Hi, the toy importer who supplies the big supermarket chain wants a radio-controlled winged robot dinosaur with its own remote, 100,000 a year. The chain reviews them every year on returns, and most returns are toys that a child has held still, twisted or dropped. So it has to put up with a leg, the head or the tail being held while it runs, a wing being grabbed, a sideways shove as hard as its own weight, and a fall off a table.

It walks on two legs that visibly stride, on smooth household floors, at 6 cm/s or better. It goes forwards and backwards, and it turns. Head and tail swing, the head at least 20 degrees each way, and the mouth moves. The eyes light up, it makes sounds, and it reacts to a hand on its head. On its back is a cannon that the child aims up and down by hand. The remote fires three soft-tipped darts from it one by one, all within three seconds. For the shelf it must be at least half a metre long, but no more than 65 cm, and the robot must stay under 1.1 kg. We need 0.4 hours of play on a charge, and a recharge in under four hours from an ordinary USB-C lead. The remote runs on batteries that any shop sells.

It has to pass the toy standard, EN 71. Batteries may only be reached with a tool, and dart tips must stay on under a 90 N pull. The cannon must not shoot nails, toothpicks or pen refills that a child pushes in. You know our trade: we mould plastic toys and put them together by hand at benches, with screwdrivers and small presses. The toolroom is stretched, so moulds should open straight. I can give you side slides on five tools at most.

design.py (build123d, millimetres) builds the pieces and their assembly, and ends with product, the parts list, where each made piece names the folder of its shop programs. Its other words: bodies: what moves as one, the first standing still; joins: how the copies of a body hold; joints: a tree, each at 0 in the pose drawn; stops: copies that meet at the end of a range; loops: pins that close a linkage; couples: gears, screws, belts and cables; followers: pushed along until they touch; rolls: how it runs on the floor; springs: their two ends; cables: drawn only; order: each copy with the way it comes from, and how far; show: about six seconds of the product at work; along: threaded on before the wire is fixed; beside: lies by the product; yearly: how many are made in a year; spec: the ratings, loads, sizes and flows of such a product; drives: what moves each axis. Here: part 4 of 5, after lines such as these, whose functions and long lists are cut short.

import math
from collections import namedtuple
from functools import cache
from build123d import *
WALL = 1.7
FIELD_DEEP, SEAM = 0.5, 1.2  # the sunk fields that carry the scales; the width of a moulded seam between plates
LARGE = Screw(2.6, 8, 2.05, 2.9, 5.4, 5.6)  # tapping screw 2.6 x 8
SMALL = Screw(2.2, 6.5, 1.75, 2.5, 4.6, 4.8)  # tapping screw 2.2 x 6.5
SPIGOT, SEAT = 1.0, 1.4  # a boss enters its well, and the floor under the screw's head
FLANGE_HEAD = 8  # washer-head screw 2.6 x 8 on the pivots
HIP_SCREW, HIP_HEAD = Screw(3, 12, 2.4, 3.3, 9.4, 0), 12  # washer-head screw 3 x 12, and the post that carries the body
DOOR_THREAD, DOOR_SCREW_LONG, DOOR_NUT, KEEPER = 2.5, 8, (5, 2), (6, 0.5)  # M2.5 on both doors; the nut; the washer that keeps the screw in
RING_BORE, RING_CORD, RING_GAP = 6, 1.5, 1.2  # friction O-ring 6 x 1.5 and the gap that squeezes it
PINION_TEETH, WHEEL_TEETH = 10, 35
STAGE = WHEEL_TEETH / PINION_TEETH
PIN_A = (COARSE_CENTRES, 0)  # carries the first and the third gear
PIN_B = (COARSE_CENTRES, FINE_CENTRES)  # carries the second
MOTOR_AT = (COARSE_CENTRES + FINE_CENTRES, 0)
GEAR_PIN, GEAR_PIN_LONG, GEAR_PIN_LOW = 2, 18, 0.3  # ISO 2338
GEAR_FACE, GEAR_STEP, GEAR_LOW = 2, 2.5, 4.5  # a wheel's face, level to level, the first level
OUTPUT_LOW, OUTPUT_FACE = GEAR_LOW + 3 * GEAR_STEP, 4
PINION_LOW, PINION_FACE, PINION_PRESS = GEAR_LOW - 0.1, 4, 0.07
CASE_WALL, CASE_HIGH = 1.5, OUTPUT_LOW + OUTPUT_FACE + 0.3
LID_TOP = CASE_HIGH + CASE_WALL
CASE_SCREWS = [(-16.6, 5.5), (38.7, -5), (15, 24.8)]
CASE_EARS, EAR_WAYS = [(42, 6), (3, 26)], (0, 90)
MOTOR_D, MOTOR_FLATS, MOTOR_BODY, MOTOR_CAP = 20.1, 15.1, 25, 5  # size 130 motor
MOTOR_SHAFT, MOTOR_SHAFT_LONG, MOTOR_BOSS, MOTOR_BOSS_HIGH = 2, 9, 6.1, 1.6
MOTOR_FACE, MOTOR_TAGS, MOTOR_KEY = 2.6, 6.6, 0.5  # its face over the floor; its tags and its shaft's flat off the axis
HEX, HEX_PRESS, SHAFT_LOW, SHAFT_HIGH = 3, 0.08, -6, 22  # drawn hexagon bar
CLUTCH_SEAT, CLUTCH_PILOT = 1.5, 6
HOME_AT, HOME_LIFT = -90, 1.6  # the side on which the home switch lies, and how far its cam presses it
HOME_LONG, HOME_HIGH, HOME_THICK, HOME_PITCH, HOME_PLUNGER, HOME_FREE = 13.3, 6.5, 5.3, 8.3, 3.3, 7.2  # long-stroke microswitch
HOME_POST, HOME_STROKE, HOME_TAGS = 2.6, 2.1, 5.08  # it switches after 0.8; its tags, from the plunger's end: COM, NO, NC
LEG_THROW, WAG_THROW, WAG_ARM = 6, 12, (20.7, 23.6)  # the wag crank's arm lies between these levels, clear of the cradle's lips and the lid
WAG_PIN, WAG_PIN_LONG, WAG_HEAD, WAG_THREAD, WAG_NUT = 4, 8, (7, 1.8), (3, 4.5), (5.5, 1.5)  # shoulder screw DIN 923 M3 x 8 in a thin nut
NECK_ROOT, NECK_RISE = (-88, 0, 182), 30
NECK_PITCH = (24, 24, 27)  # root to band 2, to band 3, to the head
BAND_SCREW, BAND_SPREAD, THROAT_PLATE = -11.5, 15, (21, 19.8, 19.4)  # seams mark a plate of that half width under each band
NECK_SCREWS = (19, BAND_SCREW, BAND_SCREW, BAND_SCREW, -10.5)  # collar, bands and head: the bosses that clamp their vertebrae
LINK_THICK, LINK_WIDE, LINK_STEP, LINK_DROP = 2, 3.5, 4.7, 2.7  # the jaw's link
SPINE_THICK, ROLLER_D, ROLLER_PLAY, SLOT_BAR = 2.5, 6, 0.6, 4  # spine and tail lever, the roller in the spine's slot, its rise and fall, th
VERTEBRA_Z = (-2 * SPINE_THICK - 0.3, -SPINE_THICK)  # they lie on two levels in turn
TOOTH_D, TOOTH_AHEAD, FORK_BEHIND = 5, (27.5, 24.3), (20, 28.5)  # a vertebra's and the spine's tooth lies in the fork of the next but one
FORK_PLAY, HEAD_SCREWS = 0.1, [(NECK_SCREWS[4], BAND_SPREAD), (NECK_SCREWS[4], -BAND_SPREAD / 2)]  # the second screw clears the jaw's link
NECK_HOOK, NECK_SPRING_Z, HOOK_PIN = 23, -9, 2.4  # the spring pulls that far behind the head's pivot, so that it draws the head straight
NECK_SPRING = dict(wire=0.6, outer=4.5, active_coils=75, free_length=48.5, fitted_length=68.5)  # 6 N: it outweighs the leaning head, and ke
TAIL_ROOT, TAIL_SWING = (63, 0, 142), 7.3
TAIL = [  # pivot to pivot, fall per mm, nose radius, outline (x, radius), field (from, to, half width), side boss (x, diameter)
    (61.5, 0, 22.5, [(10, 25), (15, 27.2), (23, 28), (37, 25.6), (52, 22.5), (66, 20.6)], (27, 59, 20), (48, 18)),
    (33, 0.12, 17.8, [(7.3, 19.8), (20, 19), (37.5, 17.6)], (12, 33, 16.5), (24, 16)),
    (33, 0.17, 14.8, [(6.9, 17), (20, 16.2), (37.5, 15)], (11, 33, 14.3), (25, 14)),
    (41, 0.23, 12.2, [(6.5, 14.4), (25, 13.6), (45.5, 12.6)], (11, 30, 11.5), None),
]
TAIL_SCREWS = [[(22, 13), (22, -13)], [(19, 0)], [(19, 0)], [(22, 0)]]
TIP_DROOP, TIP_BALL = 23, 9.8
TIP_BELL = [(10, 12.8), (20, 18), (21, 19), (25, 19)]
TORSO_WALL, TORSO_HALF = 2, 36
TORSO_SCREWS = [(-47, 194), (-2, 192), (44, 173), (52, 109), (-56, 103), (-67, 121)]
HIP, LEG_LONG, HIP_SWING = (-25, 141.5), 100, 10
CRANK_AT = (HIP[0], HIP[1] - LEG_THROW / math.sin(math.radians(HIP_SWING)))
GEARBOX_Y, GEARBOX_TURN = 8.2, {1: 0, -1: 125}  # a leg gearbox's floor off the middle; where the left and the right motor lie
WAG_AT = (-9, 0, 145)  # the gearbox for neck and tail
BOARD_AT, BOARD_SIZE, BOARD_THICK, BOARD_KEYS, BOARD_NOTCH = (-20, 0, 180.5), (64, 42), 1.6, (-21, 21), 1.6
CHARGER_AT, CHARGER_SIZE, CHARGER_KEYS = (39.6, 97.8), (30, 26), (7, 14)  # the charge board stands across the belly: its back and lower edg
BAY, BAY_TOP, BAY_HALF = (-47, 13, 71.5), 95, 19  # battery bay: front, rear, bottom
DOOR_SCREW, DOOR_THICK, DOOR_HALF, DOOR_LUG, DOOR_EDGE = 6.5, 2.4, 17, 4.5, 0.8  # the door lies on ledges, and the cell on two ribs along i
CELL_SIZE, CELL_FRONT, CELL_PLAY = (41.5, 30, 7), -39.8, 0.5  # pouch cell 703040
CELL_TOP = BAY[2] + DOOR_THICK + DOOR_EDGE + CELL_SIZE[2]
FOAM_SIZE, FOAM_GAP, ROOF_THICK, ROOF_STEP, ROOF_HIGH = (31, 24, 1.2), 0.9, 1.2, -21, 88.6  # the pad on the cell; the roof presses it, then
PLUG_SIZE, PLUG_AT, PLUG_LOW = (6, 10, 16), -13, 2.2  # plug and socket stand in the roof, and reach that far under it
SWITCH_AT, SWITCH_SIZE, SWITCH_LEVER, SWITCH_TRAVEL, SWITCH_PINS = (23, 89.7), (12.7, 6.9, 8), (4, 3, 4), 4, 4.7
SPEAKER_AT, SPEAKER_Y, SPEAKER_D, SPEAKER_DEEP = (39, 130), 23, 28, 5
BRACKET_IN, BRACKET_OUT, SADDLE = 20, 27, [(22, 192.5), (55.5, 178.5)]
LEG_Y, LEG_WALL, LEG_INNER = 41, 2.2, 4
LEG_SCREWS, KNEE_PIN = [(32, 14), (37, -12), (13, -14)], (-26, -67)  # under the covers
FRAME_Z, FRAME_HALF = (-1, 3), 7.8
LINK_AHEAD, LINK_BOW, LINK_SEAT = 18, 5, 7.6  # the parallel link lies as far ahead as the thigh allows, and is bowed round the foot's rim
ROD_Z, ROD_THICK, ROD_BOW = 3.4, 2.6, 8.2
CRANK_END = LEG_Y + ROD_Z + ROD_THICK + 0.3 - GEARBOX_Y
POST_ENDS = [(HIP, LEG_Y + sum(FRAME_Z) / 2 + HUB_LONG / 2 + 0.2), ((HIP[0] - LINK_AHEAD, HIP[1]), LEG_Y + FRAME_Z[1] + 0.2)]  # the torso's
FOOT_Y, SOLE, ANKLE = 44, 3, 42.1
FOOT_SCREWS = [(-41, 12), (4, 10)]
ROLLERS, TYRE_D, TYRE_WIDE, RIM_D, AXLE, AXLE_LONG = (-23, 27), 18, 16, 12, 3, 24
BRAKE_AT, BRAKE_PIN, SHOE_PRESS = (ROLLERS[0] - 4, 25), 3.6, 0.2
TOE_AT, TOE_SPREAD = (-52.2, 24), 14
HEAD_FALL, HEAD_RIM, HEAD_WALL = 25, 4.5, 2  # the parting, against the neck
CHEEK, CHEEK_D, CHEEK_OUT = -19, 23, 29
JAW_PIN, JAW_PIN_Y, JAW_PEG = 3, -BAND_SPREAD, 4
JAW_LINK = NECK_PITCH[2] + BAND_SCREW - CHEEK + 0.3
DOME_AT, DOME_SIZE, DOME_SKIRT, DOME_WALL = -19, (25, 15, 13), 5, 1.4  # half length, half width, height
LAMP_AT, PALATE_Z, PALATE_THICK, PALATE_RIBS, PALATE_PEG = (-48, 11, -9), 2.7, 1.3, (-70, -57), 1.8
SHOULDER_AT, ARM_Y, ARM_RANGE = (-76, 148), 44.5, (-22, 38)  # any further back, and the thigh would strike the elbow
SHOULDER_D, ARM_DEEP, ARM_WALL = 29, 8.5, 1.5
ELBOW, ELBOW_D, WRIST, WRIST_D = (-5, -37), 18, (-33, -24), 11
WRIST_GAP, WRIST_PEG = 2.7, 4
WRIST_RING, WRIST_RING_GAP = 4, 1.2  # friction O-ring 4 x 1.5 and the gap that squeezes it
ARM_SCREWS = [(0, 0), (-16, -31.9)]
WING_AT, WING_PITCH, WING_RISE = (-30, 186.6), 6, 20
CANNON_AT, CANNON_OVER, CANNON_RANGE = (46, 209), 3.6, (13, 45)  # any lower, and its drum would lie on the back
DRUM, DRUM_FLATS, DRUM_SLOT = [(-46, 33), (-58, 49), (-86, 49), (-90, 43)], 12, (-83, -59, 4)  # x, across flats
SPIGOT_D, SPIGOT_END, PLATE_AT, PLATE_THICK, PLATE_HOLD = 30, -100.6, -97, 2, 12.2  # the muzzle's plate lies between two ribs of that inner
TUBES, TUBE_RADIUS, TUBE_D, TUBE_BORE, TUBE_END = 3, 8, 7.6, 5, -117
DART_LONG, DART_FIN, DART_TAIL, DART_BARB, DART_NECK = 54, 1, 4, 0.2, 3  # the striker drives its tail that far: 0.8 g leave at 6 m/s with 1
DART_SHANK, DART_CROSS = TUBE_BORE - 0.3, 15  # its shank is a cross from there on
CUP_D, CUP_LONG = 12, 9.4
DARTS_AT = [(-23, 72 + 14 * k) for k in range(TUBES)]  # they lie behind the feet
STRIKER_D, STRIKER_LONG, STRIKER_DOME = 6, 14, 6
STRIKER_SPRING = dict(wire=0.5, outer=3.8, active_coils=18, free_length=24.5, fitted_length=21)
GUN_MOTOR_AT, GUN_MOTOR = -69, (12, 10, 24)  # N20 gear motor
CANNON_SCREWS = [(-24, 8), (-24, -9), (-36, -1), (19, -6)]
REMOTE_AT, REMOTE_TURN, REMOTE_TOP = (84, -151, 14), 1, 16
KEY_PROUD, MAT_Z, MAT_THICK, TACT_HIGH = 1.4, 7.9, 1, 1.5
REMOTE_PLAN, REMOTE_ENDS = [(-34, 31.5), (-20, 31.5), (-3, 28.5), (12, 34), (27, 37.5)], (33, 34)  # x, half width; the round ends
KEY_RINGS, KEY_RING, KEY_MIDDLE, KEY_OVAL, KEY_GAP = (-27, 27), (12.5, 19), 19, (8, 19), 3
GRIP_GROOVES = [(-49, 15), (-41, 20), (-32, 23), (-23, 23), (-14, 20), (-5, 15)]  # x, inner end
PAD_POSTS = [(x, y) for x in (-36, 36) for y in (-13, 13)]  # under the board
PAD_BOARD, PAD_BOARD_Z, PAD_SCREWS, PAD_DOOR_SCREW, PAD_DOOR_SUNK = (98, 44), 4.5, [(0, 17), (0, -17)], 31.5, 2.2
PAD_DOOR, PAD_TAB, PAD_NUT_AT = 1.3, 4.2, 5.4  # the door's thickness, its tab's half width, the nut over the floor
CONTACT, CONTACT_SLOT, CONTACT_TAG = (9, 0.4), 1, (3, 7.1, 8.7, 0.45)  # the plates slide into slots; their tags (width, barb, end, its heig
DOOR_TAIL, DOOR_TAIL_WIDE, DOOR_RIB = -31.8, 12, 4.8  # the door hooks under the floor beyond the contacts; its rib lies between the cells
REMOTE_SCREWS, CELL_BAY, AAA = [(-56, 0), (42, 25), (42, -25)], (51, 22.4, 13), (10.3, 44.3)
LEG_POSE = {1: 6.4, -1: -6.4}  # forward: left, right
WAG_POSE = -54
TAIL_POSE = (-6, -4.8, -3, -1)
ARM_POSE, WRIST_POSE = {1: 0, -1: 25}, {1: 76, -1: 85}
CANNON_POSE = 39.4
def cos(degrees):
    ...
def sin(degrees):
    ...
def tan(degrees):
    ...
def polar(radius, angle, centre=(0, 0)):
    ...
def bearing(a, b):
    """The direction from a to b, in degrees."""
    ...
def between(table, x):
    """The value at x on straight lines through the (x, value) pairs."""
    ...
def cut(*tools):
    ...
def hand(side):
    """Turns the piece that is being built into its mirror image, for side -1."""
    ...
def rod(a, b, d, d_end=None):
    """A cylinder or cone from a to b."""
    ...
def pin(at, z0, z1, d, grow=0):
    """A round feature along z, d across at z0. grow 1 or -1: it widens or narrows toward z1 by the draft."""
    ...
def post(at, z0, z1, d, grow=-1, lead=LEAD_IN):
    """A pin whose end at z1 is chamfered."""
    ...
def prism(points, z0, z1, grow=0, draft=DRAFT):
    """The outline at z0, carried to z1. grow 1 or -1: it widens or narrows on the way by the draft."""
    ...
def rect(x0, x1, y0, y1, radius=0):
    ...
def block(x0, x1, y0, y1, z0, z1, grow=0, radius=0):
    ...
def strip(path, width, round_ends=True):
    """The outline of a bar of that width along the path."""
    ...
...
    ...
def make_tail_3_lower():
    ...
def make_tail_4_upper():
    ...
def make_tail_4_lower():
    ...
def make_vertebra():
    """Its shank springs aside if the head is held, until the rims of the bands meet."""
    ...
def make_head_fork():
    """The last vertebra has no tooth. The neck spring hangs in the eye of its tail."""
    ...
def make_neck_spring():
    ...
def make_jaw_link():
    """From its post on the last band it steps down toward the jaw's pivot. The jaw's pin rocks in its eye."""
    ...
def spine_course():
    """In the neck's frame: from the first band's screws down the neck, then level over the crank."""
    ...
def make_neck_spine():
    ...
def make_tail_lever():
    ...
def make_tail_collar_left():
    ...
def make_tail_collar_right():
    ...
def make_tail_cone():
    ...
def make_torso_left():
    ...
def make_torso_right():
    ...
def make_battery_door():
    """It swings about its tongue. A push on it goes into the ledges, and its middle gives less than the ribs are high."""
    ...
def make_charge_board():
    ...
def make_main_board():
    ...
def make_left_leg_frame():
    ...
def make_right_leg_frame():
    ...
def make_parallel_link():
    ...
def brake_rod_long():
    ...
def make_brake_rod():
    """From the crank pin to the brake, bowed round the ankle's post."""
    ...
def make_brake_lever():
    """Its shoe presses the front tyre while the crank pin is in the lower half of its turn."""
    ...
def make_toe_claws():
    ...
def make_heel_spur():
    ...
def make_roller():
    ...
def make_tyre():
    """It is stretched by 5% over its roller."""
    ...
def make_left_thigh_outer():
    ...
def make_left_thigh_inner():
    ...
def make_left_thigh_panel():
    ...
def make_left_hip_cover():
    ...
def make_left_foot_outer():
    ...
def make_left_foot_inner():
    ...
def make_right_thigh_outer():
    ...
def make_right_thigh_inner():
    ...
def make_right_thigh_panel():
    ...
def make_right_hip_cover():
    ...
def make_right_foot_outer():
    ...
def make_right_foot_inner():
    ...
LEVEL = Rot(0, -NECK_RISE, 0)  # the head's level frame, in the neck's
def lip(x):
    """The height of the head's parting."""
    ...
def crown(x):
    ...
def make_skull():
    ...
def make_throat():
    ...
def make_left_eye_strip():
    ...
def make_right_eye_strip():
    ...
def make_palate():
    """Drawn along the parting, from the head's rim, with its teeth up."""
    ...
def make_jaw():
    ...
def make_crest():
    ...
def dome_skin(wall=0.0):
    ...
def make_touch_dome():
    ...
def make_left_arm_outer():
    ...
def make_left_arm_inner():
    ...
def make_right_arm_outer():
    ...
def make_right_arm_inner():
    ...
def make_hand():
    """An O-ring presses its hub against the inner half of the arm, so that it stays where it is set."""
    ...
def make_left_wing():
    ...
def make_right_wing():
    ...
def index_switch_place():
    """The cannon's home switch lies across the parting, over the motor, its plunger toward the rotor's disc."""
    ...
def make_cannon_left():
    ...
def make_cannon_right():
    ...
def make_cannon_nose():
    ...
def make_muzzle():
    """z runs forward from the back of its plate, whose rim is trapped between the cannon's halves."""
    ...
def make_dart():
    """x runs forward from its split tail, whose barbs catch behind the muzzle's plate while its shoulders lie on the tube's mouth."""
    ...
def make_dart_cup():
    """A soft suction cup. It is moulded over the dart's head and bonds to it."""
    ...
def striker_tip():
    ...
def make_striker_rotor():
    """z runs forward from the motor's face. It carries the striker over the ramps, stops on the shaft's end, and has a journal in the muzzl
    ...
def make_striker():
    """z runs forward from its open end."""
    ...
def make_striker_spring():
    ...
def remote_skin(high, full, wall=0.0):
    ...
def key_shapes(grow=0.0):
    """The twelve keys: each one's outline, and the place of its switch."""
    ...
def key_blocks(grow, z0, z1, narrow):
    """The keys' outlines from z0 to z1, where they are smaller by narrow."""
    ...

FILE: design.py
def make_remote_top():
    outer, deck = remote_skin(REMOTE_TOP, 0.8), PAD_BOARD_Z + BOARD_THICK
    stands, juts, holes = gather(*(boss(SMALL, at, height(outer, at)) for at in REMOTE_SCREWS))
    ribs = [block(KEY_RING[1] - 2, KEY_RING[1] + 1.6, -0.6, 0.6, MAT_Z + MAT_THICK, 30, 1).moved(Pos(x, 0) * Rot(0, 0, a)) for x in KEY_RINGS for a in range(0, 360, 90) if x * cos(a) > -1]  # hold the mat down
    with BuildPart() as top:
        add(outer)
        cut(remote_skin(REMOTE_TOP, 0.8, WALL).cut(*stands, *(pin(at, deck, 30, SMALL.boss + 0.2, 1) for at in PAD_SCREWS), *ribs))
        add(juts)
        cut(*holes, *(pilot(SMALL, at, deck, deck + 5.6) for at in PAD_SCREWS), *key_blocks(0.4, MAT_Z, REMOTE_TOP + 1, 0.15))
        grooves = [prism(strip([(x, s * y), (x - 1.5, s * (between(REMOTE_PLAN[:3], max(x, REMOTE_PLAN[0][0])) + 3))], 3.2), 5.5, 20, 1) for x, y in GRIP_GROOVES for s in (-1, 1)]
        cut(*Compound(grooves).cut(remote_skin(REMOTE_TOP, 0.8, FIELD_DEEP)).solids())
    return top.part


def contact_places():
    """Each cell's two contacts, spring first: z points at the cell, x up."""
    long, wide, _ = CELL_BAY
    level = PAD_DOOR + 0.9 + AAA[0] / 2 - REMOTE_AT[2]
    return [[Pos(s * e * long / 2, s * wide / 4, level) * Rot(0, 0, 90 - 90 * s * e) * Rot(0, -90, 0) for e in (-1, 1)] for s in (-1, 1)]


def remote_floor(wall=0.0):
    return remote_skin(REMOTE_AT[2] + 0.9, 0.92, wall).cut(block(-90, 90, -60, 60, REMOTE_AT[2] - wall, 40))


def contact_slots():
    """The lips and stops that hold each contact plate by its edges. The bay is drawn upside down."""
    (long, wide, deep), flat, half = CELL_BAY, REMOTE_AT[2], CONTACT[0] / 2
    middle = -contact_places()[0][0].position.Z
    frame = block(long / 2 - CONTACT_SLOT - 1.2, long / 2 + 1, -wide / 2 - 1, wide / 2 + 1, middle + half, flat - deep - 1, 1)
    slots = [tool for y in (-wide / 4, wide / 4) for tool in (block(long / 2 - CONTACT_SLOT, long / 2 + 2, y - half - 0.1, y + half + 0.1, middle - half, flat, 1), block(0, long / 2 + 2, y - half + 0.8, y + half - 0.8, -5, flat, 1))]
    return [solid.rotate(Axis.Z, turn) for solid in frame.cut(*slots).solids() for turn in (0, 180)]


def make_remote_bottom():
    (long, wide, deep), flat, nut, tag = CELL_BAY, REMOTE_AT[2], (PAD_DOOR_SCREW, 0), CONTACT_TAG[0] / 2 + 0.2
    stands, _, holes = gather(*(well(SMALL, at, flat) for at in REMOTE_SCREWS))
    bay = lambda by, z0, z1: block(-long / 2 - by, long / 2 + by, -wide / 2 - by, wide / 2 + by, z0, z1, 1)
    stands += [bay(1.6, flat - deep - 1, flat), block(long / 2 + 0.5, PAD_DOOR_SCREW + PAD_TAB + 1.6, -PAD_TAB - 1.6, PAD_TAB + 1.6, flat - PAD_NUT_AT, flat, 1, 2), pin(nut, flat - PAD_NUT_AT - DOOR_NUT[1] - 0.4, flat, DOOR_NUT[0] + 3.8, 1)]
    stands += [prism(strip([at, polar(12, bearing((math.copysign(KEY_RINGS[1], at[0]), 0), at), at)], 3, False), 0.5, flat, 1) for at in REMOTE_SCREWS]  # webs to the wall
    stands += [pin(at, 0, flat, 3.2, 1) for at in PAD_POSTS]
    with BuildPart() as bottom:
        add(remote_floor())
        cut(remote_floor(WALL).cut(*stands))
        add([pin(at, 1, 0.05 - PAD_BOARD_Z, 3.1, -1) for at in PAD_POSTS])
        add(bay(1.6, flat - deep - 1.4, flat - deep + 1))
        cut(*holes, bay(0, flat - deep, flat + 1).cut(*contact_slots()), block(-long / 2 - 1, long / 2 + 1, -wide / 2 - 0.9, wide / 2 + 0.9, flat - PAD_DOOR, flat + 1))
        cut(block(long / 2 + 1.2, PAD_DOOR_SCREW + PAD_TAB + 0.2, -PAD_TAB - 0.2, PAD_TAB + 0.2, flat - PAD_DOOR_SUNK - 1.8, flat + 1, 1, 1), block(long / 2 + 0.5, PAD_DOOR_SCREW, -PAD_TAB - 0.2, PAD_TAB + 0.2, flat - PAD_DOOR, flat + 1))
        cut(pin(nut, 0, flat, DOOR_THREAD + 0.3), prism(polygon(6, DOOR_NUT[0] - 0.06, nut), 0, flat - PAD_NUT_AT))
        cut(block(DOOR_TAIL - 0.2, -long / 2 - 0.5, -DOOR_TAIL_WIDE / 2 - 0.2, DOOR_TAIL_WIDE / 2 + 0.2, flat - 3, flat + 1).cut(bay(1.6, flat - deep - 1, flat - PAD_DOOR)))
        cut(*(block(*sorted((s * long / 2, s * (long / 2 - 1.1))), y - tag, y + tag, -5, flat - deep + 0.5) for s in (-1, 1) for y in (-wide / 4, wide / 4)))
        hand(-1)
    return bottom.part


def make_remote_door():
    (long, wide, _), half, at, tab = CELL_BAY, DOOR_TAIL_WIDE / 2, (PAD_DOOR_SCREW, 0), PAD_DOOR_SUNK + 1.8
    tongue = [(-long / 2, 0), (DOOR_TAIL, 0), (DOOR_TAIL, WALL + 0.2), (DOOR_TAIL - 2, WALL + 0.2), (DOOR_TAIL - 2, WALL + 1.4), (DOOR_TAIL + 1.3, WALL + 1.4), (DOOR_TAIL + 1.4, PAD_DOOR), (-long / 2, PAD_DOOR)]
    with BuildPart() as door:
        add([block(-long / 2 - 0.8, long / 2 + 0.8, -wide / 2 - 0.7, wide / 2 + 0.7, 0, PAD_DOOR), block(0, PAD_DOOR_SCREW, -PAD_TAB, PAD_TAB, 0, PAD_DOOR)])
        add([block(long / 2 + 1.5, PAD_DOOR_SCREW + PAD_TAB, -PAD_TAB, PAD_TAB, 0, PAD_DOOR, radius=1), block(long / 2 + 1.5, PAD_DOOR_SCREW + PAD_TAB, -PAD_TAB, PAD_TAB, PAD_DOOR, tab, -1, 1)])
        add([across(tongue, -half, half), block(3.5 - long / 2, long / 2 - 3.5, -0.8, 0.8, 1, DOOR_RIB, -1)])
        cut(pin(at, -1, 5, DOOR_THREAD + 0.3), pin(at, -1, PAD_DOOR_SUNK, 5.4), pin(at, tab - KEEPER[1] - 0.1, 5, KEEPER[0] + 0.2))
    return door.part


def make_key_mat():
    deck, radius = PAD_BOARD_Z + BOARD_THICK, KEY_RING[1] + 1.8
    sheet = lambda by, z0, z1: pin((KEY_RINGS[0], 0), z0, z1, 2 * (radius - by)).fuse(pin((KEY_RINGS[1], 0), z0, z1, 2 * (radius - by)), block(-15, 15, by - 12, 12 - by, z0, z1))
    with BuildPart() as mat:
        add(Compound(key_blocks(0, MAT_Z + 0.5, REMOTE_TOP + 3, 0.3)) & remote_skin(REMOTE_TOP, 0.8, -KEY_PROUD))
        add(sheet(0, deck, MAT_Z + MAT_THICK))
        cut(sheet(1.2, deck - 1, MAT_Z))
        add([pin(at, deck + TACT_HIGH + 0.24, MAT_Z + 0.2, 3) for _, at in key_shapes()])
    return mat.part


def pad_outline():
    long, wide = PAD_BOARD
    return rect(-long / 2, long / 2, -wide / 2, wide / 2, 15)


def make_remote_board():
    with BuildPart() as board:
        add(prism(pad_outline(), 0, BOARD_THICK))
        cut(*(pin(at, -1, 3, 2.4) for at in PAD_SCREWS))
    return board.part


# ---------------------------------------------------------------- bought parts

def make_motor():
    with BuildPart() as motor:
        add(Solid.extrude(Face(motor_outline(0)), (0, 0, MOTOR_CAP - MOTOR_BODY)).moved(Pos(-MOTOR_AT[0], 0)))
        add(Solid.extrude(Face(motor_outline(-0.5)), (0, 0, -MOTOR_BODY)).moved(Pos(-MOTOR_AT[0], 0)))
        add([pin((0, 0), -MOTOR_BODY - 1.5, MOTOR_BOSS_HIGH, MOTOR_BOSS), *(block(-1, 1, y - 0.2, y + 0.2, -MOTOR_BODY - 3, -MOTOR_BODY) for y in (-MOTOR_TAGS, MOTOR_TAGS))])
        cut(pin((0, 0), -2.6, 5, MOTOR_SHAFT + 0.04))
    return motor.part


def make_motor_shaft():
    with BuildPart() as shaft:
        add(pin((0, 0), -2.5, MOTOR_SHAFT_LONG, MOTOR_SHAFT))
        chamfer(shaft.edges().group_by(Axis.Z)[-1], 0.2)
        cut(block(MOTOR_KEY, 2, -2, 2, MOTOR_BOSS_HIGH + 0.1, 10))
    return shaft.part


def plunger_rod(y0, y1, d):
    return rod((HOME_PLUNGER, y0, HOME_THICK / 2), (HOME_PLUNGER, y1, HOME_THICK / 2), d)


def make_home_switch():
    with BuildPart() as switch:
        add(block(-HOME_LONG / 2, HOME_LONG / 2, -1.5, HOME_HIGH - 1.5, 0, HOME_THICK, radius=0.4))
        add([block(x - 0.25, x + 0.25, -5, -1.5, HOME_THICK / 2 - 0.6, HOME_THICK / 2 + 0.6) for x in (-HOME_TAGS, 0, HOME_TAGS)])
        add([pin((s * HOME_PITCH / 2, 0), 1, HOME_THICK + 1.4, HOME_POST) for s in (-1, 1)])
        cut(plunger_rod(3.8 - HOME_STROKE, 6, 2.3))
    return switch.part


def make_home_plunger():
    with BuildPart() as plunger:
        add(plunger_rod(3.8, HOME_FREE, 2.2))
        fillet(plunger.edges().group_by(Axis.Y)[-1], 0.6)
    return plunger.part


def make_cannon_motor():
    wide, thick, long = GUN_MOTOR
    with BuildPart() as motor:
        add([block(-wide / 2, wide / 2, -thick / 2, thick / 2, -9, 0), pin((0, 0), -long, -9, wide) & block(-wide, wide, -thick / 2, thick / 2, -long, 0)])
        add([pin((0, 0), -long - 1, 0.8, 4), *(block(x - 0.2, x + 0.2, -0.9, 0.9, -long - 3, -long) for x in (-4, 4))])
        cut(pin((0, 0), -4.55, 2, 3.06))
    return motor.part


def make_cannon_motor_shaft():
    with BuildPart() as shaft:
        add(pin((0, 0), -4.5, 10, 3))
        cut(block(-2, 2, 1, 2, 1, 11))
    return shaft.part


def make_cell():
    long, wide, thick = CELL_SIZE
    with BuildPart() as cell:
        add(block(-long / 2, long / 2 - 4.5, -wide / 2, wide / 2, 0, thick))
        fillet(cell.edges().filter_by(Axis.X), 1.5)
        add(block(long / 2 - 4.5, long / 2, 0.75 - wide / 2, wide / 2 - 0.75, 0.7, thick - 0.7))  # the protection board
    return cell.part


def make_speaker():
    r = SPEAKER_D / 2
    with BuildPart() as speaker:
        add(turned([(0, -SPEAKER_DEEP), (6.75, -SPEAKER_DEEP, 0.5), (6.75, -3.1), (11.4, -3.1), (11.7, -1.1), (r, -1.1), (r, 0), (r - 2, 0), (r - 2, -0.4), (r - 4.8, -0.4), (4.9, -1.8), (0, -0.6)]))
    return speaker.part


def make_power_switch():
    (long, wide, tall), run, half = SWITCH_SIZE, (SWITCH_LEVER[0] + SWITCH_TRAVEL) / 2, SWITCH_LEVER[1] / 2 + 0.1
    with BuildPart() as switch:
        add([block(-long / 2, long / 2, -wide / 2, wide / 2, 0, tall), *(block(x - 0.6, x + 0.6, -0.2, 0.2, -3.2, 0) for x in (-SWITCH_PINS, 0, SWITCH_PINS))])
        cut(block(-run, run, -half, half, tall - 1, tall + 1))
    return switch.part


def make_power_lever():
    (long, wide, out), back = SWITCH_LEVER, -SWITCH_TRAVEL / 2
    with BuildPart() as lever:
        add(block(back - long / 2, back + long / 2, -wide / 2, wide / 2, SWITCH_SIZE[2] - 0.95, SWITCH_SIZE[2] + out))
    return lever.part


def make_cell_plug():
    """The socket's ears hold it in the bay's roof. The plug is drawn out only when the cell is renewed."""
    # plug and socket are drawn mated, as one
    (thick, wide, high), roof = PLUG_SIZE, (PLUG_LOW - 0.9, PLUG_LOW + ROOF_THICK + 0.1)
    with BuildPart() as plug:
        add([block(-thick / 2, thick / 2, -wide / 2, wide / 2, roof[0], high), block(0.8 - thick / 2, thick / 2 - 0.8, 0.8 - wide / 2, wide / 2 - 0.8, 0, high)])
        add([block(-thick / 2 - 1, thick / 2 + 1, -3, 3, z, z + 0.8) for z in roof])
    return plug.part


def make_cell_pad():
    long, wide, thick = FOAM_SIZE
    with BuildPart() as foam:
        Box(long, wide, thick, align=(Align.MIN, Align.CENTER, Align.MIN))
    return foam.part


def make_eye_lamp():
    with BuildPart() as lamp:
        add([turned([(0, 0), (1.9, 0), (1.9, 1), (1.5, 1), (1.5, 5.16, 1.45), (0, 5.16)]), *(block(x - 0.25, x + 0.25, -0.25, 0.25, -4, 0) for x in (-1.27, 1.27))])
    return lamp.part


def make_touch_foil():
    """It is stuck inside the dome, next to the finger."""
    with BuildPart() as foil:
        add(dome_skin(DOME_WALL + 0.02) & block(-12, 12, -4, 4, DOME_SKIRT, 20, radius=3))
        cut(dome_skin(DOME_WALL + 0.12))
    return foil.part


def headed(d, length, head, high, point, flange=0.0):
    """A cross-recessed pan head screw; its shank points to -z."""
    washer = [(flange / 2, 0), (flange / 2, 0.7), (head / 2, 0.7)] if flange else [(head / 2, 0)]
    with BuildPart() as screw:
        add(turned([(0, -length), (d / 2 - point / 2, -length), (d / 2, point - length), (d / 2, 0), *washer, (head / 2, high, 0.5 * high), (0, high)]))
        cut(*(block(-0.28 * head, 0.28 * head, -0.3, 0.3, 0.45 * high, high + 1).rotate(Axis.Z, a) for a in (0, 90)))
    return screw.part


def make_large_screw():
    return headed(LARGE.d, LARGE.length, 4.9, 2.16, 2.08)


def make_small_screw():
    return headed(SMALL.d, SMALL.length, 4.2, 1.83, 1.76)


def make_pivot_screw():
    return headed(LARGE.d, LARGE.length, 4.9, 2.3, 2.08, FLANGE_HEAD)


def make_hip_screw():
    return headed(HIP_SCREW.d, HIP_SCREW.length, 5.6, 2.6, 2.4, HIP_HEAD)


def make_wag_pin():
    """Its shoulder stands on z = 0."""
    (head, high), (d, long), top = WAG_HEAD, WAG_THREAD, WAG_PIN_LONG
    with BuildPart() as screw:
        add([post((0, 0), 0, -long, d, 0, 0.3), pin((0, 0), 0, top, WAG_PIN), knob((0, 0), top, top + high, head, 0.5)])
        cut(block(-head, head, -0.4, 0.4, top + high / 2, top + high + 1))
    return screw.part


def make_door_screw():
    return headed(DOOR_THREAD, DOOR_SCREW_LONG, 5, 2.1, 0.3)


def make_door_washer():
    """It grips the thread behind the door, so that the screw stays in the door."""
    with BuildPart() as washer:
        add(pin((0, 0), 0, KEEPER[1], KEEPER[0]))
        cut(pin((0, 0), -1, 2, DOOR_THREAD - 0.06))
    return washer.part


def hex_nut(d, flats, thick):
    with BuildPart() as nut:
        add(prism(polygon(6, flats), 0, thick))
        cut(pin((0, 0), -1, 3, d))
    return nut.part


def make_door_nut():
    return hex_nut(DOOR_THREAD, *DOOR_NUT)


def make_wag_nut():
    return hex_nut(WAG_THREAD[0], *WAG_NUT)


def dowel(d, long):
    with BuildPart() as steel:
        add(pin((0, 0), 0, long, d))
        chamfer(steel.edges().filter_by(GeomType.CIRCLE), 0.2)
    return steel.part


def make_gear_pin():
    return dowel(GEAR_PIN, GEAR_PIN_LONG)


def make_axle():
    return dowel(AXLE, AXLE_LONG)


def o_ring(bore):
    with BuildPart() as ring:
        Torus((bore + RING_CORD) / 2, RING_CORD / 2)
    return ring.part


def make_friction_ring():
    return o_ring(RING_BORE)


def make_wrist_ring():
    return o_ring(WRIST_RING)


def make_aaa_cell():
    d, long = AAA
    with BuildPart() as cell:
        add(turned([(0, 0), (d / 2, 0, 0.5), (d / 2, long - 1.2, 0.5), (1.85, long - 1.2), (1.85, long), (0, long)]))
    return cell.part


def contact(high, d0, d1):
    half, thick, (wide, catch, end, barb) = CONTACT[0] / 2, CONTACT[1], CONTACT_TAG
    with BuildPart() as plate:
        add([block(-half, half, -half, half, 0, thick, radius=1), rod((0, 0, thick), (0, 0, high), d0, d1)])
        add(across([(0, 0), (catch, 0), (catch, -barb), (end, 0), (end, thick), (0, thick)], -wide / 2, wide / 2))
    return plate.part


def make_spring_contact():
    """Its conical spring is drawn solid, as the cell leaves it."""
    return contact(CELL_BAY[0] - AAA[1] - 1.2, 7, 4)


def make_button_contact():
    return contact(1.2, 5, 3.5)



SIDES, SIDE_NAME = (1, -1), {1: "left", -1: "right"}
FLIP = Rot(180, 0, 0)


def flank(side, out=0.0, at=(0, 0), turn=0.0):
    """A place that far out on the left (1) or right (-1) side. Its x and y are the side view."""
    return Pos(at[0], -side * out, at[1]) * Plane.XZ.location * Rot(0, 0, turn)


def seat(place, at, z, way=1):
    """The place of a screw whose head lies at z and faces that way along z."""
    return place * Pos(*at, z) * Rot(0 if way > 0 else 180, 0, 0)


def spot(place, *at):
    return [round(v, 4) for v in (place * Pos(*at)).position]


def way(place, *along):
    return [round(v, 6) for v in (place * Pos(*along)).position - place.position]


def solve(miss, low, high):
    """Where miss is zero, between low and high."""
    for _ in range(40):
        middle = (low + high) / 2
        low, high = (middle, high) if (miss(middle) > 0) == (miss(low) > 0) else (low, middle)
    return middle


def joining(place, a, b):
    """The place of a link that lies in the plane of place and runs from a toward b."""
    a, b = ((place.inverse() * p).position for p in (a, b))
    return place * Pos(a.X, a.Y, 0.1) * Rot(0, 0, bearing((a.X, a.Y), (b.X, b.Y)))


def apart(a, b):
    return (a.position - b.position).length


def crank_angle(side):
    """The left crank pin is in the upper half of its turn, the right in the lower."""
    lead = math.degrees(math.asin(sin(LEG_POSE[side]) / sin(HIP_SWING)))
    return 90 + (lead if side > 0 else 180 - lead) - LEG_POSE[side]


def gear_train(box, crank):
    """The places of the output, the three gears and the motor's shaft, with their teeth in mesh."""
    places, turn = [box * Rot(0, 0, crank)], crank
    for at, toward in ((PIN_A, 0), (PIN_B, 90), (PIN_A, -90), (MOTOR_AT, 0)):
        turn = toward + 180 + 180 / PINION_TEETH + (toward - turn) * STAGE
        places.append(box * Pos(*at) * Rot(0, 0, turn % 360))
    return places


BODY = flank(1)
GEARBOXES = [flank(1, GEARBOX_Y, CRANK_AT, GEARBOX_TURN[1]), flank(-1, GEARBOX_Y, CRANK_AT, GEARBOX_TURN[-1]) * FLIP, Pos(*WAG_AT)]
CRANKS = [side * (crank_angle(side) - GEARBOX_TURN[side]) for side in SIDES] + [WAG_POSE]
TRAINS = [gear_train(box, crank) for box, crank in zip(GEARBOXES, CRANKS)]
HOME_PRESSED = [max(HOME_LIFT / 2 * (1 + cos(crank - HOME_AT)) - 0.05, 0) for crank in CRANKS] + [0]

Leg = namedtuple("Leg", "thigh link foot brake rod")


def leg_places(side):
    ankle, crank = polar(LEG_LONG, -90 - LEG_POSE[side], HIP), polar(LEG_THROW, crank_angle(side), CRANK_AT)
    floor, middle = (ankle[0], ankle[1] - ANKLE), LEG_Y + sum(FRAME_Z) / 2
    pivot = (floor[0] + BRAKE_AT[0], floor[1] + BRAKE_AT[1])
    lever = solve(lambda a: math.dist(polar(-BRAKE_AT[0], a, pivot), crank) - brake_rod_long(), -25, 25)
    return Leg(flank(side, LEG_Y, HIP, -LEG_POSE[side]), flank(side, LEG_Y + FRAME_Z[side < 0], (HIP[0] - LINK_AHEAD, HIP[1]), -LEG_POSE[side]), flank(side, FOOT_Y, floor), flank(side, middle, pivot, lever),
               flank(side, LEG_Y + ROD_Z + ROD_THICK * (side < 0), crank, bearing(crank, polar(-BRAKE_AT[0], lever, pivot)) + 90))


LEGS = {side: leg_places(side) for side in SIDES}
UPRIGHT = Plane.XZ.location.inverse()  # from a side view back to z up
WHEELS = [LEGS[side].foot * Pos(x, TYRE_D / 2) for side in SIDES for x in ROLLERS]
WAG_PIN_AT = polar(WAG_THROW, WAG_POSE, WAG_AT)


def neck_places():
    """The collar, the three bands and the head; the point of the fork in which the crank pin lies."""
    root, (x, z) = Pos(*NECK_ROOT) * Rot(0, NECK_RISE, 0), spine_course()[-1]

    def in_fork(turn):
        end, back = (Vector(spot(root * Rot(0, 0, turn) * Pos(x, 0, z) * LEVEL, d, 0, 0)) for d in (0, -1))
        return end + (back - end) * ((WAG_PIN_AT[0] - end.X) / (back.X - end.X))

    turn = solve(lambda a: in_fork(a).Y - WAG_PIN_AT[1], -15, 15)
    places = [root, root * Rot(0, 0, turn)]
    for k, pitch in enumerate(NECK_PITCH):
        pivot = places[-1] * Pos(-pitch, 0)
        places.append(pivot * Rot(0, 0, bearing((0, 0), spot(pivot.inverse() * places[k], *tooth_at(k)))))
    return places, in_fork(turn)


def tooth_at(k):
    """The tooth of the collar (0) or of a band."""
    return NECK_SCREWS[k] - TOOTH_AHEAD[k == 1], 0, VERTEBRA_Z[k % 2] + SPINE_THICK / 2


NECK, FORK_AT = neck_places()
HEAD = NECK[4]
SPRING_ENDS = [Vector(spot(place, x, 0, NECK_SPRING_Z)) for place, x in ((NECK[0], NECK_SCREWS[0] - HOOK_PIN / 2 - 0.15), (HEAD, NECK_HOOK + HOOK_PIN / 2 + 0.1))]  # its hooks reach round post and eye
NECK_SPRING_PLACE = Plane(sum(SPRING_ENDS, Vector()) / 2, z_dir=SPRING_ENDS[1] - SPRING_ENDS[0]).location * Pos(0, 0, -NECK_SPRING["fitted_length"] / 2)
JAW_POST = NECK[3] * Pos(BAND_SCREW, -BAND_SPREAD)
JAW_ARM = 0.1 - LINK_DROP + LINK_THICK / 2 - lip(CHEEK)
JAW_POSE = solve(lambda a: apart(HEAD * Pos(CHEEK + JAW_ARM * tan(a), JAW_PIN_Y), JAW_POST) - JAW_LINK, -20, 20)
JAW_PLACE = HEAD * Pos(CHEEK, 0, lip(CHEEK)) * Rot(0, JAW_POSE, 0) * Pos(-CHEEK, 0, -lip(CHEEK))
JAW_EYE = HEAD * Pos(CHEEK + JAW_ARM * tan(JAW_POSE), JAW_PIN_Y, lip(CHEEK) + JAW_ARM)
JAW_LINK_PLACE = joining(NECK[0], JAW_POST, JAW_EYE)


def tail_places():
    places = [Pos(*TAIL_ROOT) * Rot(0, 0, bearing(WAG_PIN_AT, TAIL_ROOT))]
    for (pitch, fall, *_), turn in zip(TAIL, TAIL_POSE):
        places.append(places[-1] * Pos(pitch, 0, -fall * pitch) * Rot(0, 0, turn))
    return places


TAILS = tail_places()
TIP = TAILS[4] * Rot(0, TIP_DROOP, 0) * Plane.XZ.location
ARMS = {side: flank(side, ARM_Y, SHOULDER_AT, -ARM_POSE[side]) for side in SIDES}
WRISTS = {side: flank(side, ARM_Y, polar(math.hypot(*WRIST), bearing((0, 0), WRIST) - ARM_POSE[side], SHOULDER_AT), WRIST_POSE[side]) * UPRIGHT for side in SIDES}
WINGS = {side: flank(side, TORSO_HALF, WING_AT, -WING_PITCH) * Plane((0, 0, 0), x_dir=(0, 0, side), z_dir=(0, side, 0)).location * Rot(0, -side * WING_RISE, 0) for side in SIDES}
CANNON = flank(1, 0, CANNON_AT, -CANNON_POSE) * Pos(0, CANNON_OVER)
BARREL = CANNON * Rot(0, -90, 0)  # z runs forward along it
ROTOR = BARREL * Pos(0, 0, -GUN_MOTOR_AT) * Rot(0, 0, 90)
SWITCH = Pos(SWITCH_AT[0], 0, SWITCH_AT[1] + SWITCH_SIZE[2]) * FLIP
CELL_AT, PLUG = Pos(CELL_FRONT + CELL_SIZE[0] / 2, 0, CELL_TOP - CELL_SIZE[2]), Pos(PLUG_AT, 0, ROOF_HIGH - PLUG_LOW)
CHARGER = Plane((CHARGER_AT[0], 0, CHARGER_AT[1]), x_dir=(0, 0, 1), z_dir=(-1, 0, 0)).location
HOME_SWITCHES = [box * home_switch_place() for box in GEARBOXES] + [CANNON * index_switch_place()]
DART_TILT = solve(lambda a: (DART_LONG + CUP_LONG - 0.8 - DART_CROSS) * sin(a) - (CUP_D - DART_SHANK) / 2 * cos(a), 0, 20)  # a dart lies on a fin and on the rim of its cup
DARTS = [Pos(*at) * Rot(0, -DART_TILT, 0) * Pos(-DART_CROSS, 0, DART_SHANK / 2) for at in DARTS_AT]
REMOTE = Pos(*REMOTE_AT) * Rot(0, 0, REMOTE_TURN)
HEAD_DEEP = SPIGOT + SEAT  # a screw's head lies that far from the joint
NECK_SEATS = [seat(NECK[k], at, VERTEBRA_Z[k % 2] - HEAD_DEEP, -1) for k, x in enumerate(NECK_SCREWS) for at in ([(x, s * BAND_SPREAD) for s in SIDES] if k < 4 else HEAD_SCREWS)]
TAIL_SEATS = [seat(TAILS[k], at, -TAIL[k][1] * at[0] - HEAD_DEEP, -1) for k in range(4) for at in TAIL_SCREWS[k]]

if __name__ == "__main__":
    gear_case, gear_lid, gear_pin, motor, motor_shaft, pinion = make_gear_case(), make_gear_lid(), make_gear_pin(), make_motor(), make_motor_shaft(), make_motor_pinion()
    reduction_gear, final_gear, output_wheel, clutch_disc, clutch_spring = make_reduction_gear(), make_final_gear(), make_output_wheel(), make_clutch_disc(), make_clutch_spring()
    home_cam, home_switch, home_plunger, hex_shaft, leg_crank = make_home_cam(), make_home_switch(), make_home_plunger(), make_hex_shaft(), make_leg_crank()
    parallel_link, brake_rod, brake_lever = make_parallel_link(), make_brake_rod(), make_brake_lever()
    toe_claws, heel_spur, roller, tyre, axle = make_toe_claws(), make_heel_spur(), make_roller(), make_tyre(), make_axle()
    vertebra, eye_lamp, claw_hand, friction_ring, wrist_ring = make_vertebra(), make_eye_lamp(), make_hand(), make_friction_ring(), make_wrist_ring()
    large_screw, small_screw, pivot_screw, hip_screw = make_large_screw(), make_small_screw(), make_pivot_screw(), make_hip_screw()
    door_screw, door_washer, door_nut, dart, dart_cup = make_door_screw(), make_door_washer(), make_door_nut(), make_dart(), make_dart_cup()
    aaa_cell, spring_contact, button_contact = make_aaa_cell(), make_spring_contact(), make_button_contact()
    assembly = Compound(children=[
        BODY * make_torso_right(),  # Torso right-1
        BODY * make_torso_left(),  # Torso left-1
        *[seat(BODY, at, HEAD_DEEP) * large_screw for at in TORSO_SCREWS],  # Torso screw
        Pos(*BOARD_AT) * make_main_board(),  # Main board-1
        CHARGER * make_charge_board(),  # Charge board-1
        flank(-1, SPEAKER_Y, SPEAKER_AT) * FLIP * make_speaker(),  # Speaker-1
        SWITCH * make_power_switch(),  # Power switch-1
        SWITCH * make_power_lever(),  # Power lever-1
        CELL_AT * make_cell(),  # Cell-1
        PLUG * make_cell_plug(),  # Cell plug-1
        Pos(CELL_FRONT + 2, 0, CELL_TOP) * make_cell_pad(),  # Cell pad-1
        Pos(0, 0, BAY[2]) * make_battery_door(),  # Battery door-1
        Pos(DOOR_SCREW, 0, BAY[2]) * FLIP * door_screw,  # Door screw-1
        Pos(DOOR_SCREW, 0, BAY[2] + DOOR_THICK - KEEPER[1] - 0.1) * door_washer,  # Door washer-1
        Pos(DOOR_SCREW, 0, BAY[2] + DOOR_THICK + 1.5) * Rot(0, 0, 30) * door_nut,  # Door nut-1
        WINGS[1] * make_left_wing(),  # Left wing-1
        WINGS[-1] * make_right_wing(),  # Right wing-1

        *[box * gear_case for box in GEARBOXES],  # Gear case
        *[box * gear_lid for box in GEARBOXES],  # Gear lid
        *[seat(box, at, LID_TOP) * small_screw for box in GEARBOXES for at in CASE_SCREWS],  # Lid screw
        *[seat(box, at, CASE_HIGH, -1) * small_screw for box in GEARBOXES[:2] for at in CASE_EARS],  # Gearbox screw
        *[box * Pos(*at, GEAR_PIN_LOW) * gear_pin for box in GEARBOXES for at in (PIN_A, PIN_B)],  # Gear pin
        *[box * Pos(*MOTOR_AT, MOTOR_FACE) * motor for box in GEARBOXES],  # Motor
        *[train[4] * Pos(0, 0, MOTOR_FACE) * motor_shaft for train in TRAINS],  # Motor shaft
        *[train[4] * Pos(0, 0, PINION_LOW) * pinion for train in TRAINS],  # Motor pinion
        *[train[3 - k] * Pos(0, 0, GEAR_LOW + k * GEAR_STEP) * reduction_gear for train in TRAINS for k in (0, 1)],  # Reduction gear
        *[train[1] * Pos(0, 0, GEAR_LOW + 2 * GEAR_STEP) * final_gear for train in TRAINS],  # Final gear

        *[train[0] * Pos(0, 0, OUTPUT_LOW) * output_wheel for train in TRAINS],  # Output wheel
        *[train[0] * Pos(0, 0, OUTPUT_LOW - 0.2) * clutch_disc for train in TRAINS],  # Clutch disc
        *[train[0] * Pos(0, 0, CLUTCH_SEAT) * clutch_spring for train in TRAINS],  # Clutch spring
        *[train[0] * home_cam for train in TRAINS],  # Home cam
        *[train[0] * Pos(0, 0, SHAFT_LOW) * hex_shaft for train in TRAINS],  # Hex shaft
        *[place * home_switch for place in HOME_SWITCHES],  # Home switch
        *[place * Pos(0, -pressed) * home_plunger for place, pressed in zip(HOME_SWITCHES, HOME_PRESSED)],  # Home plunger
        *[train[0] * leg_crank for train in TRAINS[:2]],  # Leg crank
        *[train[0] * Pos(LEG_THROW, 0, CRANK_END) * pivot_screw for train in TRAINS[:2]],  # Crank screw
        TRAINS[2][0] * make_wag_crank(),  # Wag crank-1
        TRAINS[2][0] * Pos(WAG_THROW, 0, WAG_ARM[1]) * make_wag_pin(),  # Wag pin-1
        TRAINS[2][0] * Pos(WAG_THROW, 0, WAG_ARM[0]) * make_wag_nut(),  # Wag nut-1
        Pos(FORK_AT) * make_fork_roller(),  # Fork roller-1

        LEGS[1].thigh * make_left_thigh_outer(),  # Left thigh outer-1
        LEGS[1].thigh * make_left_thigh_inner(),  # Left thigh inner-1
        LEGS[1].thigh * make_left_thigh_panel(),  # Left thigh panel-1
        LEGS[1].thigh * make_left_hip_cover(),  # Left hip cover-1
        LEGS[1].foot * make_left_foot_outer(),  # Left foot outer-1
        LEGS[1].foot * make_left_foot_inner(),  # Left foot inner-1
        LEGS[-1].thigh * make_right_thigh_outer(),  # Right thigh outer-1
        LEGS[-1].thigh * make_right_thigh_inner(),  # Right thigh inner-1
        LEGS[-1].thigh * make_right_thigh_panel(),  # Right thigh panel-1
        LEGS[-1].thigh * make_right_hip_cover(),  # Right hip cover-1
        LEGS[-1].foot * make_right_foot_outer(),  # Right foot outer-1
        LEGS[-1].foot * make_right_foot_inner(),  # Right foot inner-1
        LEGS[1].thigh * make_left_leg_frame(),  # Left leg frame-1
        LEGS[-1].thigh * make_right_leg_frame(),  # Right leg frame-1
        *[LEGS[side].link * parallel_link for side in SIDES],  # Parallel link
        *[LEGS[side].rod * brake_rod for side in SIDES],  # Brake rod
        *[LEGS[side].brake * brake_lever for side in SIDES],  # Brake lever
        *[seat(BODY, HIP, side * POST_ENDS[0][1], side) * hip_screw for side in SIDES],  # Hip screw
        *[seat(BODY, POST_ENDS[1][0], side * POST_ENDS[1][1], side) * pivot_screw for side in SIDES],  # Link screw
        *[seat(LEGS[side].thigh, at, side * (FRAME_Z[1] + HEAD_DEEP), side) * large_screw for side in SIDES for at in LEG_SCREWS],  # Thigh screw
        *[seat(LEGS[side].foot, at, -side * HEAD_DEEP, -side) * small_screw for side in SIDES for at in FOOT_SCREWS],  # Foot screw
        *[LEGS[side].foot * Pos(*TOE_AT) * UPRIGHT * toe_claws for side in SIDES],  # Toe claws
        *[LEGS[side].foot * UPRIGHT * heel_spur for side in SIDES],  # Heel spur
        *[wheel * roller for wheel in WHEELS],  # Roller
        *[wheel * tyre for wheel in WHEELS],  # Tyre
        *[wheel * Pos(0, 0, -AXLE_LONG / 2) * axle for wheel in WHEELS],  # Axle

        NECK[0] * make_neck_collar_upper(),  # Neck collar upper-1
        NECK[0] * make_neck_collar_lower(),  # Neck collar lower-1
        NECK[1] * make_neck_band_1_upper(),  # Neck band 1 upper-1
        NECK[1] * make_neck_band_1_lower(),  # Neck band 1 lower-1
        NECK[2] * make_neck_band_2_upper(),  # Neck band 2 upper-1
        NECK[2] * make_neck_band_2_lower(),  # Neck band 2 lower-1
        NECK[3] * make_neck_band_3_upper(),  # Neck band 3 upper-1
        NECK[3] * make_neck_band_3_lower(),  # Neck band 3 lower-1
        NECK[1] * make_neck_spine(),  # Neck spine-1
        *[NECK[k] * Pos(NECK_SCREWS[k], 0, VERTEBRA_Z[k % 2]) * vertebra for k in (0, 2, 3)],  # Vertebra
        HEAD * Pos(NECK_SCREWS[4], 0, VERTEBRA_Z[0]) * make_head_fork(),  # Head fork-1
        NECK_SPRING_PLACE * make_neck_spring(),  # Neck spring-1
        *[place * small_screw for place in NECK_SEATS],  # Neck screw
        JAW_LINK_PLACE * make_jaw_link(),  # Jaw link-1
        HEAD * make_skull(),  # Skull-1
        HEAD * make_throat(),  # Throat-1
        JAW_PLACE * make_jaw(),  # Jaw-1
        HEAD * Pos(HEAD_RIM, 0) * Rot(0, -HEAD_FALL, 0) * Pos(0, 0, PALATE_Z + PALATE_THICK) * FLIP * make_palate(),  # Palate-1
        HEAD * LEVEL * make_crest(),  # Crest-1
        HEAD * LEVEL * Pos(DOME_AT, 0, crown(DOME_AT)) * make_touch_dome(),  # Touch dome-1
        HEAD * LEVEL * Pos(DOME_AT, 0, crown(DOME_AT)) * make_touch_foil(),  # Touch foil-1
        HEAD * LEVEL * BODY * make_left_eye_strip(),  # Left eye strip-1
        HEAD * LEVEL * BODY * make_right_eye_strip(),  # Right eye strip-1
        *[HEAD * Pos(LAMP_AT[0], -side * LAMP_AT[1], LAMP_AT[2]) * Rot(90 * side, 0, 0) * eye_lamp for side in SIDES],  # Eye lamp

        TAILS[0] * make_tail_1_upper(),  # Tail 1 upper-1
        TAILS[0] * make_tail_1_lower(),  # Tail 1 lower-1
        TAILS[1] * make_tail_2_upper(),  # Tail 2 upper-1
        TAILS[1] * make_tail_2_lower(),  # Tail 2 lower-1
        TAILS[2] * make_tail_3_upper(),  # Tail 3 upper-1
        TAILS[2] * make_tail_3_lower(),  # Tail 3 lower-1
        TAILS[3] * make_tail_4_upper(),  # Tail 4 upper-1
        TAILS[3] * make_tail_4_lower(),  # Tail 4 lower-1
        TAILS[0] * make_tail_lever(),  # Tail lever-1
        *[place * small_screw for place in TAIL_SEATS],  # Tail screw
        TIP * make_tail_collar_left(),  # Tail collar left-1
        TIP * make_tail_collar_right(),  # Tail collar right-1
        TIP * Pos(TIP_BELL[-1][0] - 2.75, 0) * Rot(0, 90, 0) * make_tail_cone(),  # Tail cone-1

        ARMS[1] * make_left_arm_outer(),  # Left arm outer-1
        ARMS[1] * make_left_arm_inner(),  # Left arm inner-1
        ARMS[-1] * make_right_arm_outer(),  # Right arm outer-1
        ARMS[-1] * make_right_arm_inner(),  # Right arm inner-1
        *[WRISTS[side] * claw_hand for side in SIDES],  # Hand
        *[ARMS[side] * Pos(*WRIST, side * (WRIST_GAP + WRIST_RING_GAP / 2)) * wrist_ring for side in SIDES],  # Wrist ring
        *[seat(ARMS[side], at, side * s * HEAD_DEEP, side * s) * small_screw for side in SIDES for s, at in zip(SIDES, ARM_SCREWS)],  # Arm screw
        *[ARMS[side] * Pos(0, 0, -side * (ARM_DEEP + RING_GAP / 2)) * friction_ring for side in SIDES],  # Shoulder ring
        *[seat(ARMS[side], (0, 0), -side * (ARM_DEEP + RING_GAP + 5.05), -side) * pivot_screw for side in SIDES],  # Shoulder screw

        CANNON * make_cannon_left(),  # Cannon left-1
        CANNON * make_cannon_right(),  # Cannon right-1
        *[seat(CANNON, at, HEAD_DEEP) * small_screw for at in CANNON_SCREWS],  # Cannon screw
        *[flank(side, BRACKET_IN - RING_GAP / 2, CANNON_AT) * friction_ring for side in SIDES],  # Trunnion ring
        *[seat(BODY, CANNON_AT, side * (BRACKET_OUT - 2.95), side) * pivot_screw for side in SIDES],  # Trunnion screw
        BARREL * Pos(0, 0, -DRUM[-1][0]) * Rot(0, 0, 90) * make_cannon_nose(),  # Cannon nose-1
        BARREL * Pos(0, 0, -PLATE_AT) * make_muzzle(),  # Muzzle-1
        ROTOR * make_cannon_motor(),  # Cannon motor-1
        ROTOR * make_cannon_motor_shaft(),  # Cannon motor shaft-1
        ROTOR * make_striker_rotor(),  # Striker rotor-1
        ROTOR * Pos(TUBE_RADIUS, 0, striker_tip() - STRIKER_LONG) * make_striker(),  # Striker-1
        ROTOR * Pos(TUBE_RADIUS, 0, striker_tip() - 2 - STRIKER_SPRING["fitted_length"]) * make_striker_spring(),  # Striker spring-1
        *[place * dart for place in DARTS],  # Dart
        *[place * Pos(DART_LONG, 0) * Rot(0, 90, 0) * dart_cup for place in DARTS],  # Dart cup

        REMOTE * make_remote_top(),  # Remote top-1
        REMOTE * make_remote_bottom(),  # Remote bottom-1
        REMOTE * Pos(0, 0, -REMOTE_AT[2]) * make_remote_door(),  # Remote door-1
        REMOTE * make_key_mat(),  # Key mat-1
        REMOTE * Pos(0, 0, PAD_BOARD_Z) * make_remote_board(),  # Remote board-1
        *[seat(REMOTE, at, PAD_BOARD_Z, -1) * small_screw for at in PAD_SCREWS],  # Remote board screw
        *[seat(REMOTE, at, -HEAD_DEEP, -1) * small_screw for at in REMOTE_SCREWS],  # Remote screw
        seat(REMOTE, (PAD_DOOR_SCREW, 0), PAD_DOOR_SUNK - REMOTE_AT[2], -1) * door_screw,  # Remote door screw-1
        seat(REMOTE, (PAD_DOOR_SCREW, 0), PAD_DOOR_SUNK + 1.7 - KEEPER[1] - REMOTE_AT[2]) * door_washer,  # Remote door washer-1
        seat(REMOTE, (PAD_DOOR_SCREW, 0), PAD_NUT_AT - REMOTE_AT[2]) * door_nut,  # Remote door nut-1
        *[REMOTE * pair[0] * spring_contact for pair in contact_places()],  # Spring contact
        *[REMOTE * pair[1] * button_contact for pair in contact_places()],  # Button contact
        *[REMOTE * pair[0] * Pos(0, 0, CELL_BAY[0] - AAA[1] - 1.2) * aaa_cell for pair in contact_places()],  # AAA cell
    ])


# ---------------------------------------------------------------- the product

def each(name, k=0, count=1):
    """The copies of a piece that belong to unit k, when every unit has count of them."""
    return [f"{name}-{k * count + n + 1}" for n in range(count)]


def only(*names):
    return [f"{name}-1" for name in names]


def hinge(name, on, moves, place, at=(0, 0, 0), **more):
    return {"name": name, "type": "hinge", "on": on, "moves": moves, "at": spot(place, *at), "axis": way(place, 0, 0, 1), **more}


def slide(name, on, moves, place, along, travel, **more):
    return {"name": name, "type": "slide", "on": on, "moves": moves, "at": spot(place, 0, 0, 0), "axis": way(place, *along), "range": travel, **more}


def eye(first, second, place, at, **more):
    return {"between": [first, second], "at": spot(place, *at), "axis": way(place, 0, 0, 1), **more}


def put(copies, place=None, along=(0, 0, 1), travel=40):
    return {"put": copies, **({"from": way(place, *along), "travel": travel} if place else {})}


def plunger_way(k):
    return HOME_SWITCHES[k] * Pos(HOME_PLUNGER, HOME_FREE - 1, HOME_THICK / 2), (0, -1, 0), [-HOME_PRESSED[k], HOME_STROKE - HOME_PRESSED[k]]


def group(name, *steps):
    return {"group": name, "steps": list(steps)}


UP, DOWN, WORLD = (0, 0, 1), (0, 0, -1), Location()
WHITE, GREY, BLACK, NATURAL, ORANGE = "#ecebf2 plastic", "#62686b plastic", "#17181a plastic", "#e9e4d2 plastic", "#e8701a plastic"
MOULDED = {
    ("ABS", WHITE): ["Torso right", "Torso left", "Battery door", "Skull", "Remote top", "Remote bottom", "Remote door",
                     *(f"{side} {piece}" for side in ("Left", "Right") for piece in ("thigh outer", "thigh inner", "hip cover", "foot outer", "foot inner", "arm outer", "arm inner")),
                     *(f"{piece} {half}" for piece in ("Neck collar", "Neck band 1", "Neck band 2", "Neck band 3", "Tail 1", "Tail 2", "Tail 3", "Tail 4") for half in ("upper", "lower"))],
    ("ABS", GREY): ["Left wing", "Right wing", "Throat", "Jaw", "Palate", "Cannon left", "Cannon right", "Cannon nose", "Tail collar left", "Tail collar right"],
    ("ABS", "#454b4d plastic"): ["Left thigh panel", "Right thigh panel"],
    ("ABS", BLACK): ["Muzzle"],
    ("ABS", NATURAL): ["Gear case", "Gear lid"],
    ("PC", "#1d1a17 plastic"): ["Touch dome", "Left eye strip", "Right eye strip"],
    ("TPE", GREY): ["Crest", "Hand", "Toe claws", "Heel spur", "Tail cone"],
    ("TPE", "black rubber"): ["Tyre"],
    ("TPE", ORANGE): ["Dart cup"],
    ("PP", ORANGE): ["Dart"],
    ("silicone", "#17509a plastic"): ["Key mat"],
    ("PA6", NATURAL): ["Motor pinion", "Final gear", "Clutch disc"],
    ("acetal (POM)", NATURAL): ["Reduction gear", "Output wheel", "Home cam", "Leg crank", "Wag crank", "Fork roller", "Left leg frame", "Right leg frame", "Parallel link", "Brake rod", "Brake lever", "Roller",
                                "Neck spine", "Vertebra", "Head fork", "Jaw link", "Tail lever", "Striker rotor", "Striker"],
}
MADE = {name: kind for kind, names in MOULDED.items() for name in names} | {
    "Hex shaft": ("free-cutting steel 11SMnPb30", "steel"), **{f"{name} spring": ("spring steel", "steel") for name in ("Clutch", "Striker", "Neck")},
    **{f"{name} board": ("FR4", "green") for name in ("Main", "Charge", "Remote")}}
DRIVE_MOTOR, GUN_DRIVE = "size 130 brushed toy motor, 3.7 V, 13000 rpm, 1.9 A stalled, shaft with a flat, suppressed with 100 nF across its brushes", "N20 gear motor, 3 V, 30 rpm, 0.06 N m"
HOME_SWITCH, POWER_SWITCH = "long-stroke microswitch with posts, 13.3 x 5.3 x 6.5, 0.1 A", "slide switch SPDT, 12.7 x 6.9, 4 mm travel, lever 4, 3 A"


def steel_screw(name, d, pitch, long):
    return {"bought": name, "material": "steel", "finish": "zinc steel", "threads": [{"male": True, "d": d, "pitch": pitch, "from": [0, 0, 0], "to": [0, 0, -long]}]}


BOUGHT = {
    **{name: {"bought": "TAPPING 2.6x8"} for name in ("Torso screw", "Thigh screw")},
    **{f"{name} screw": {"bought": "TAPPING 2.2x6.5"} for name in ("Lid", "Gearbox", "Foot", "Neck", "Tail", "Arm", "Cannon", "Remote", "Remote board")},
    **{f"{name} screw": steel_screw("washer-head tapping screw 2.6 x 8, head 8", LARGE.d, -1.17, LARGE.length) for name in ("Crank", "Link", "Shoulder", "Trunnion")},
    "Hip screw": steel_screw("washer-head tapping screw 3 x 12, head 12", HIP_SCREW.d, -1.34, HIP_SCREW.length),
    "Wag pin": steel_screw("slotted shoulder screw DIN 923 M3 x 8", WAG_THREAD[0], 0.5, WAG_THREAD[1]), "Wag nut": {"bought": "ISO4035 M3"},
    **{f"{door} screw": {"bought": "ISO7045 M2.5x8"} for door in ("Door", "Remote door")},
    **{f"{door} nut": {"bought": "ISO4032 M2.5"} for door in ("Door", "Remote door")},
    **{f"{door} washer": {"bought": "nylon retaining washer for M2.5, 6 x 0.5", "material": "PA6", "finish": "white plastic", "grams": 0.02} for door in ("Door", "Remote door")},
    **{name: {"bought": "ORING 6x1.5"} for name in ("Shoulder ring", "Trunnion ring")},
    "Wrist ring": {"bought": "ORING 4x1.5"},
    "Gear pin": {"bought": "ISO2338 2x18"}, "Axle": {"bought": "ISO2338 3x24"},
    "Eye lamp": {"bought": "LED 3"}, "AAA cell": {"bought": "CELL AAA"},
    "Motor": {"bought": DRIVE_MOTOR, "material": "steel", "finish": "zinc steel", "grams": 16.6},
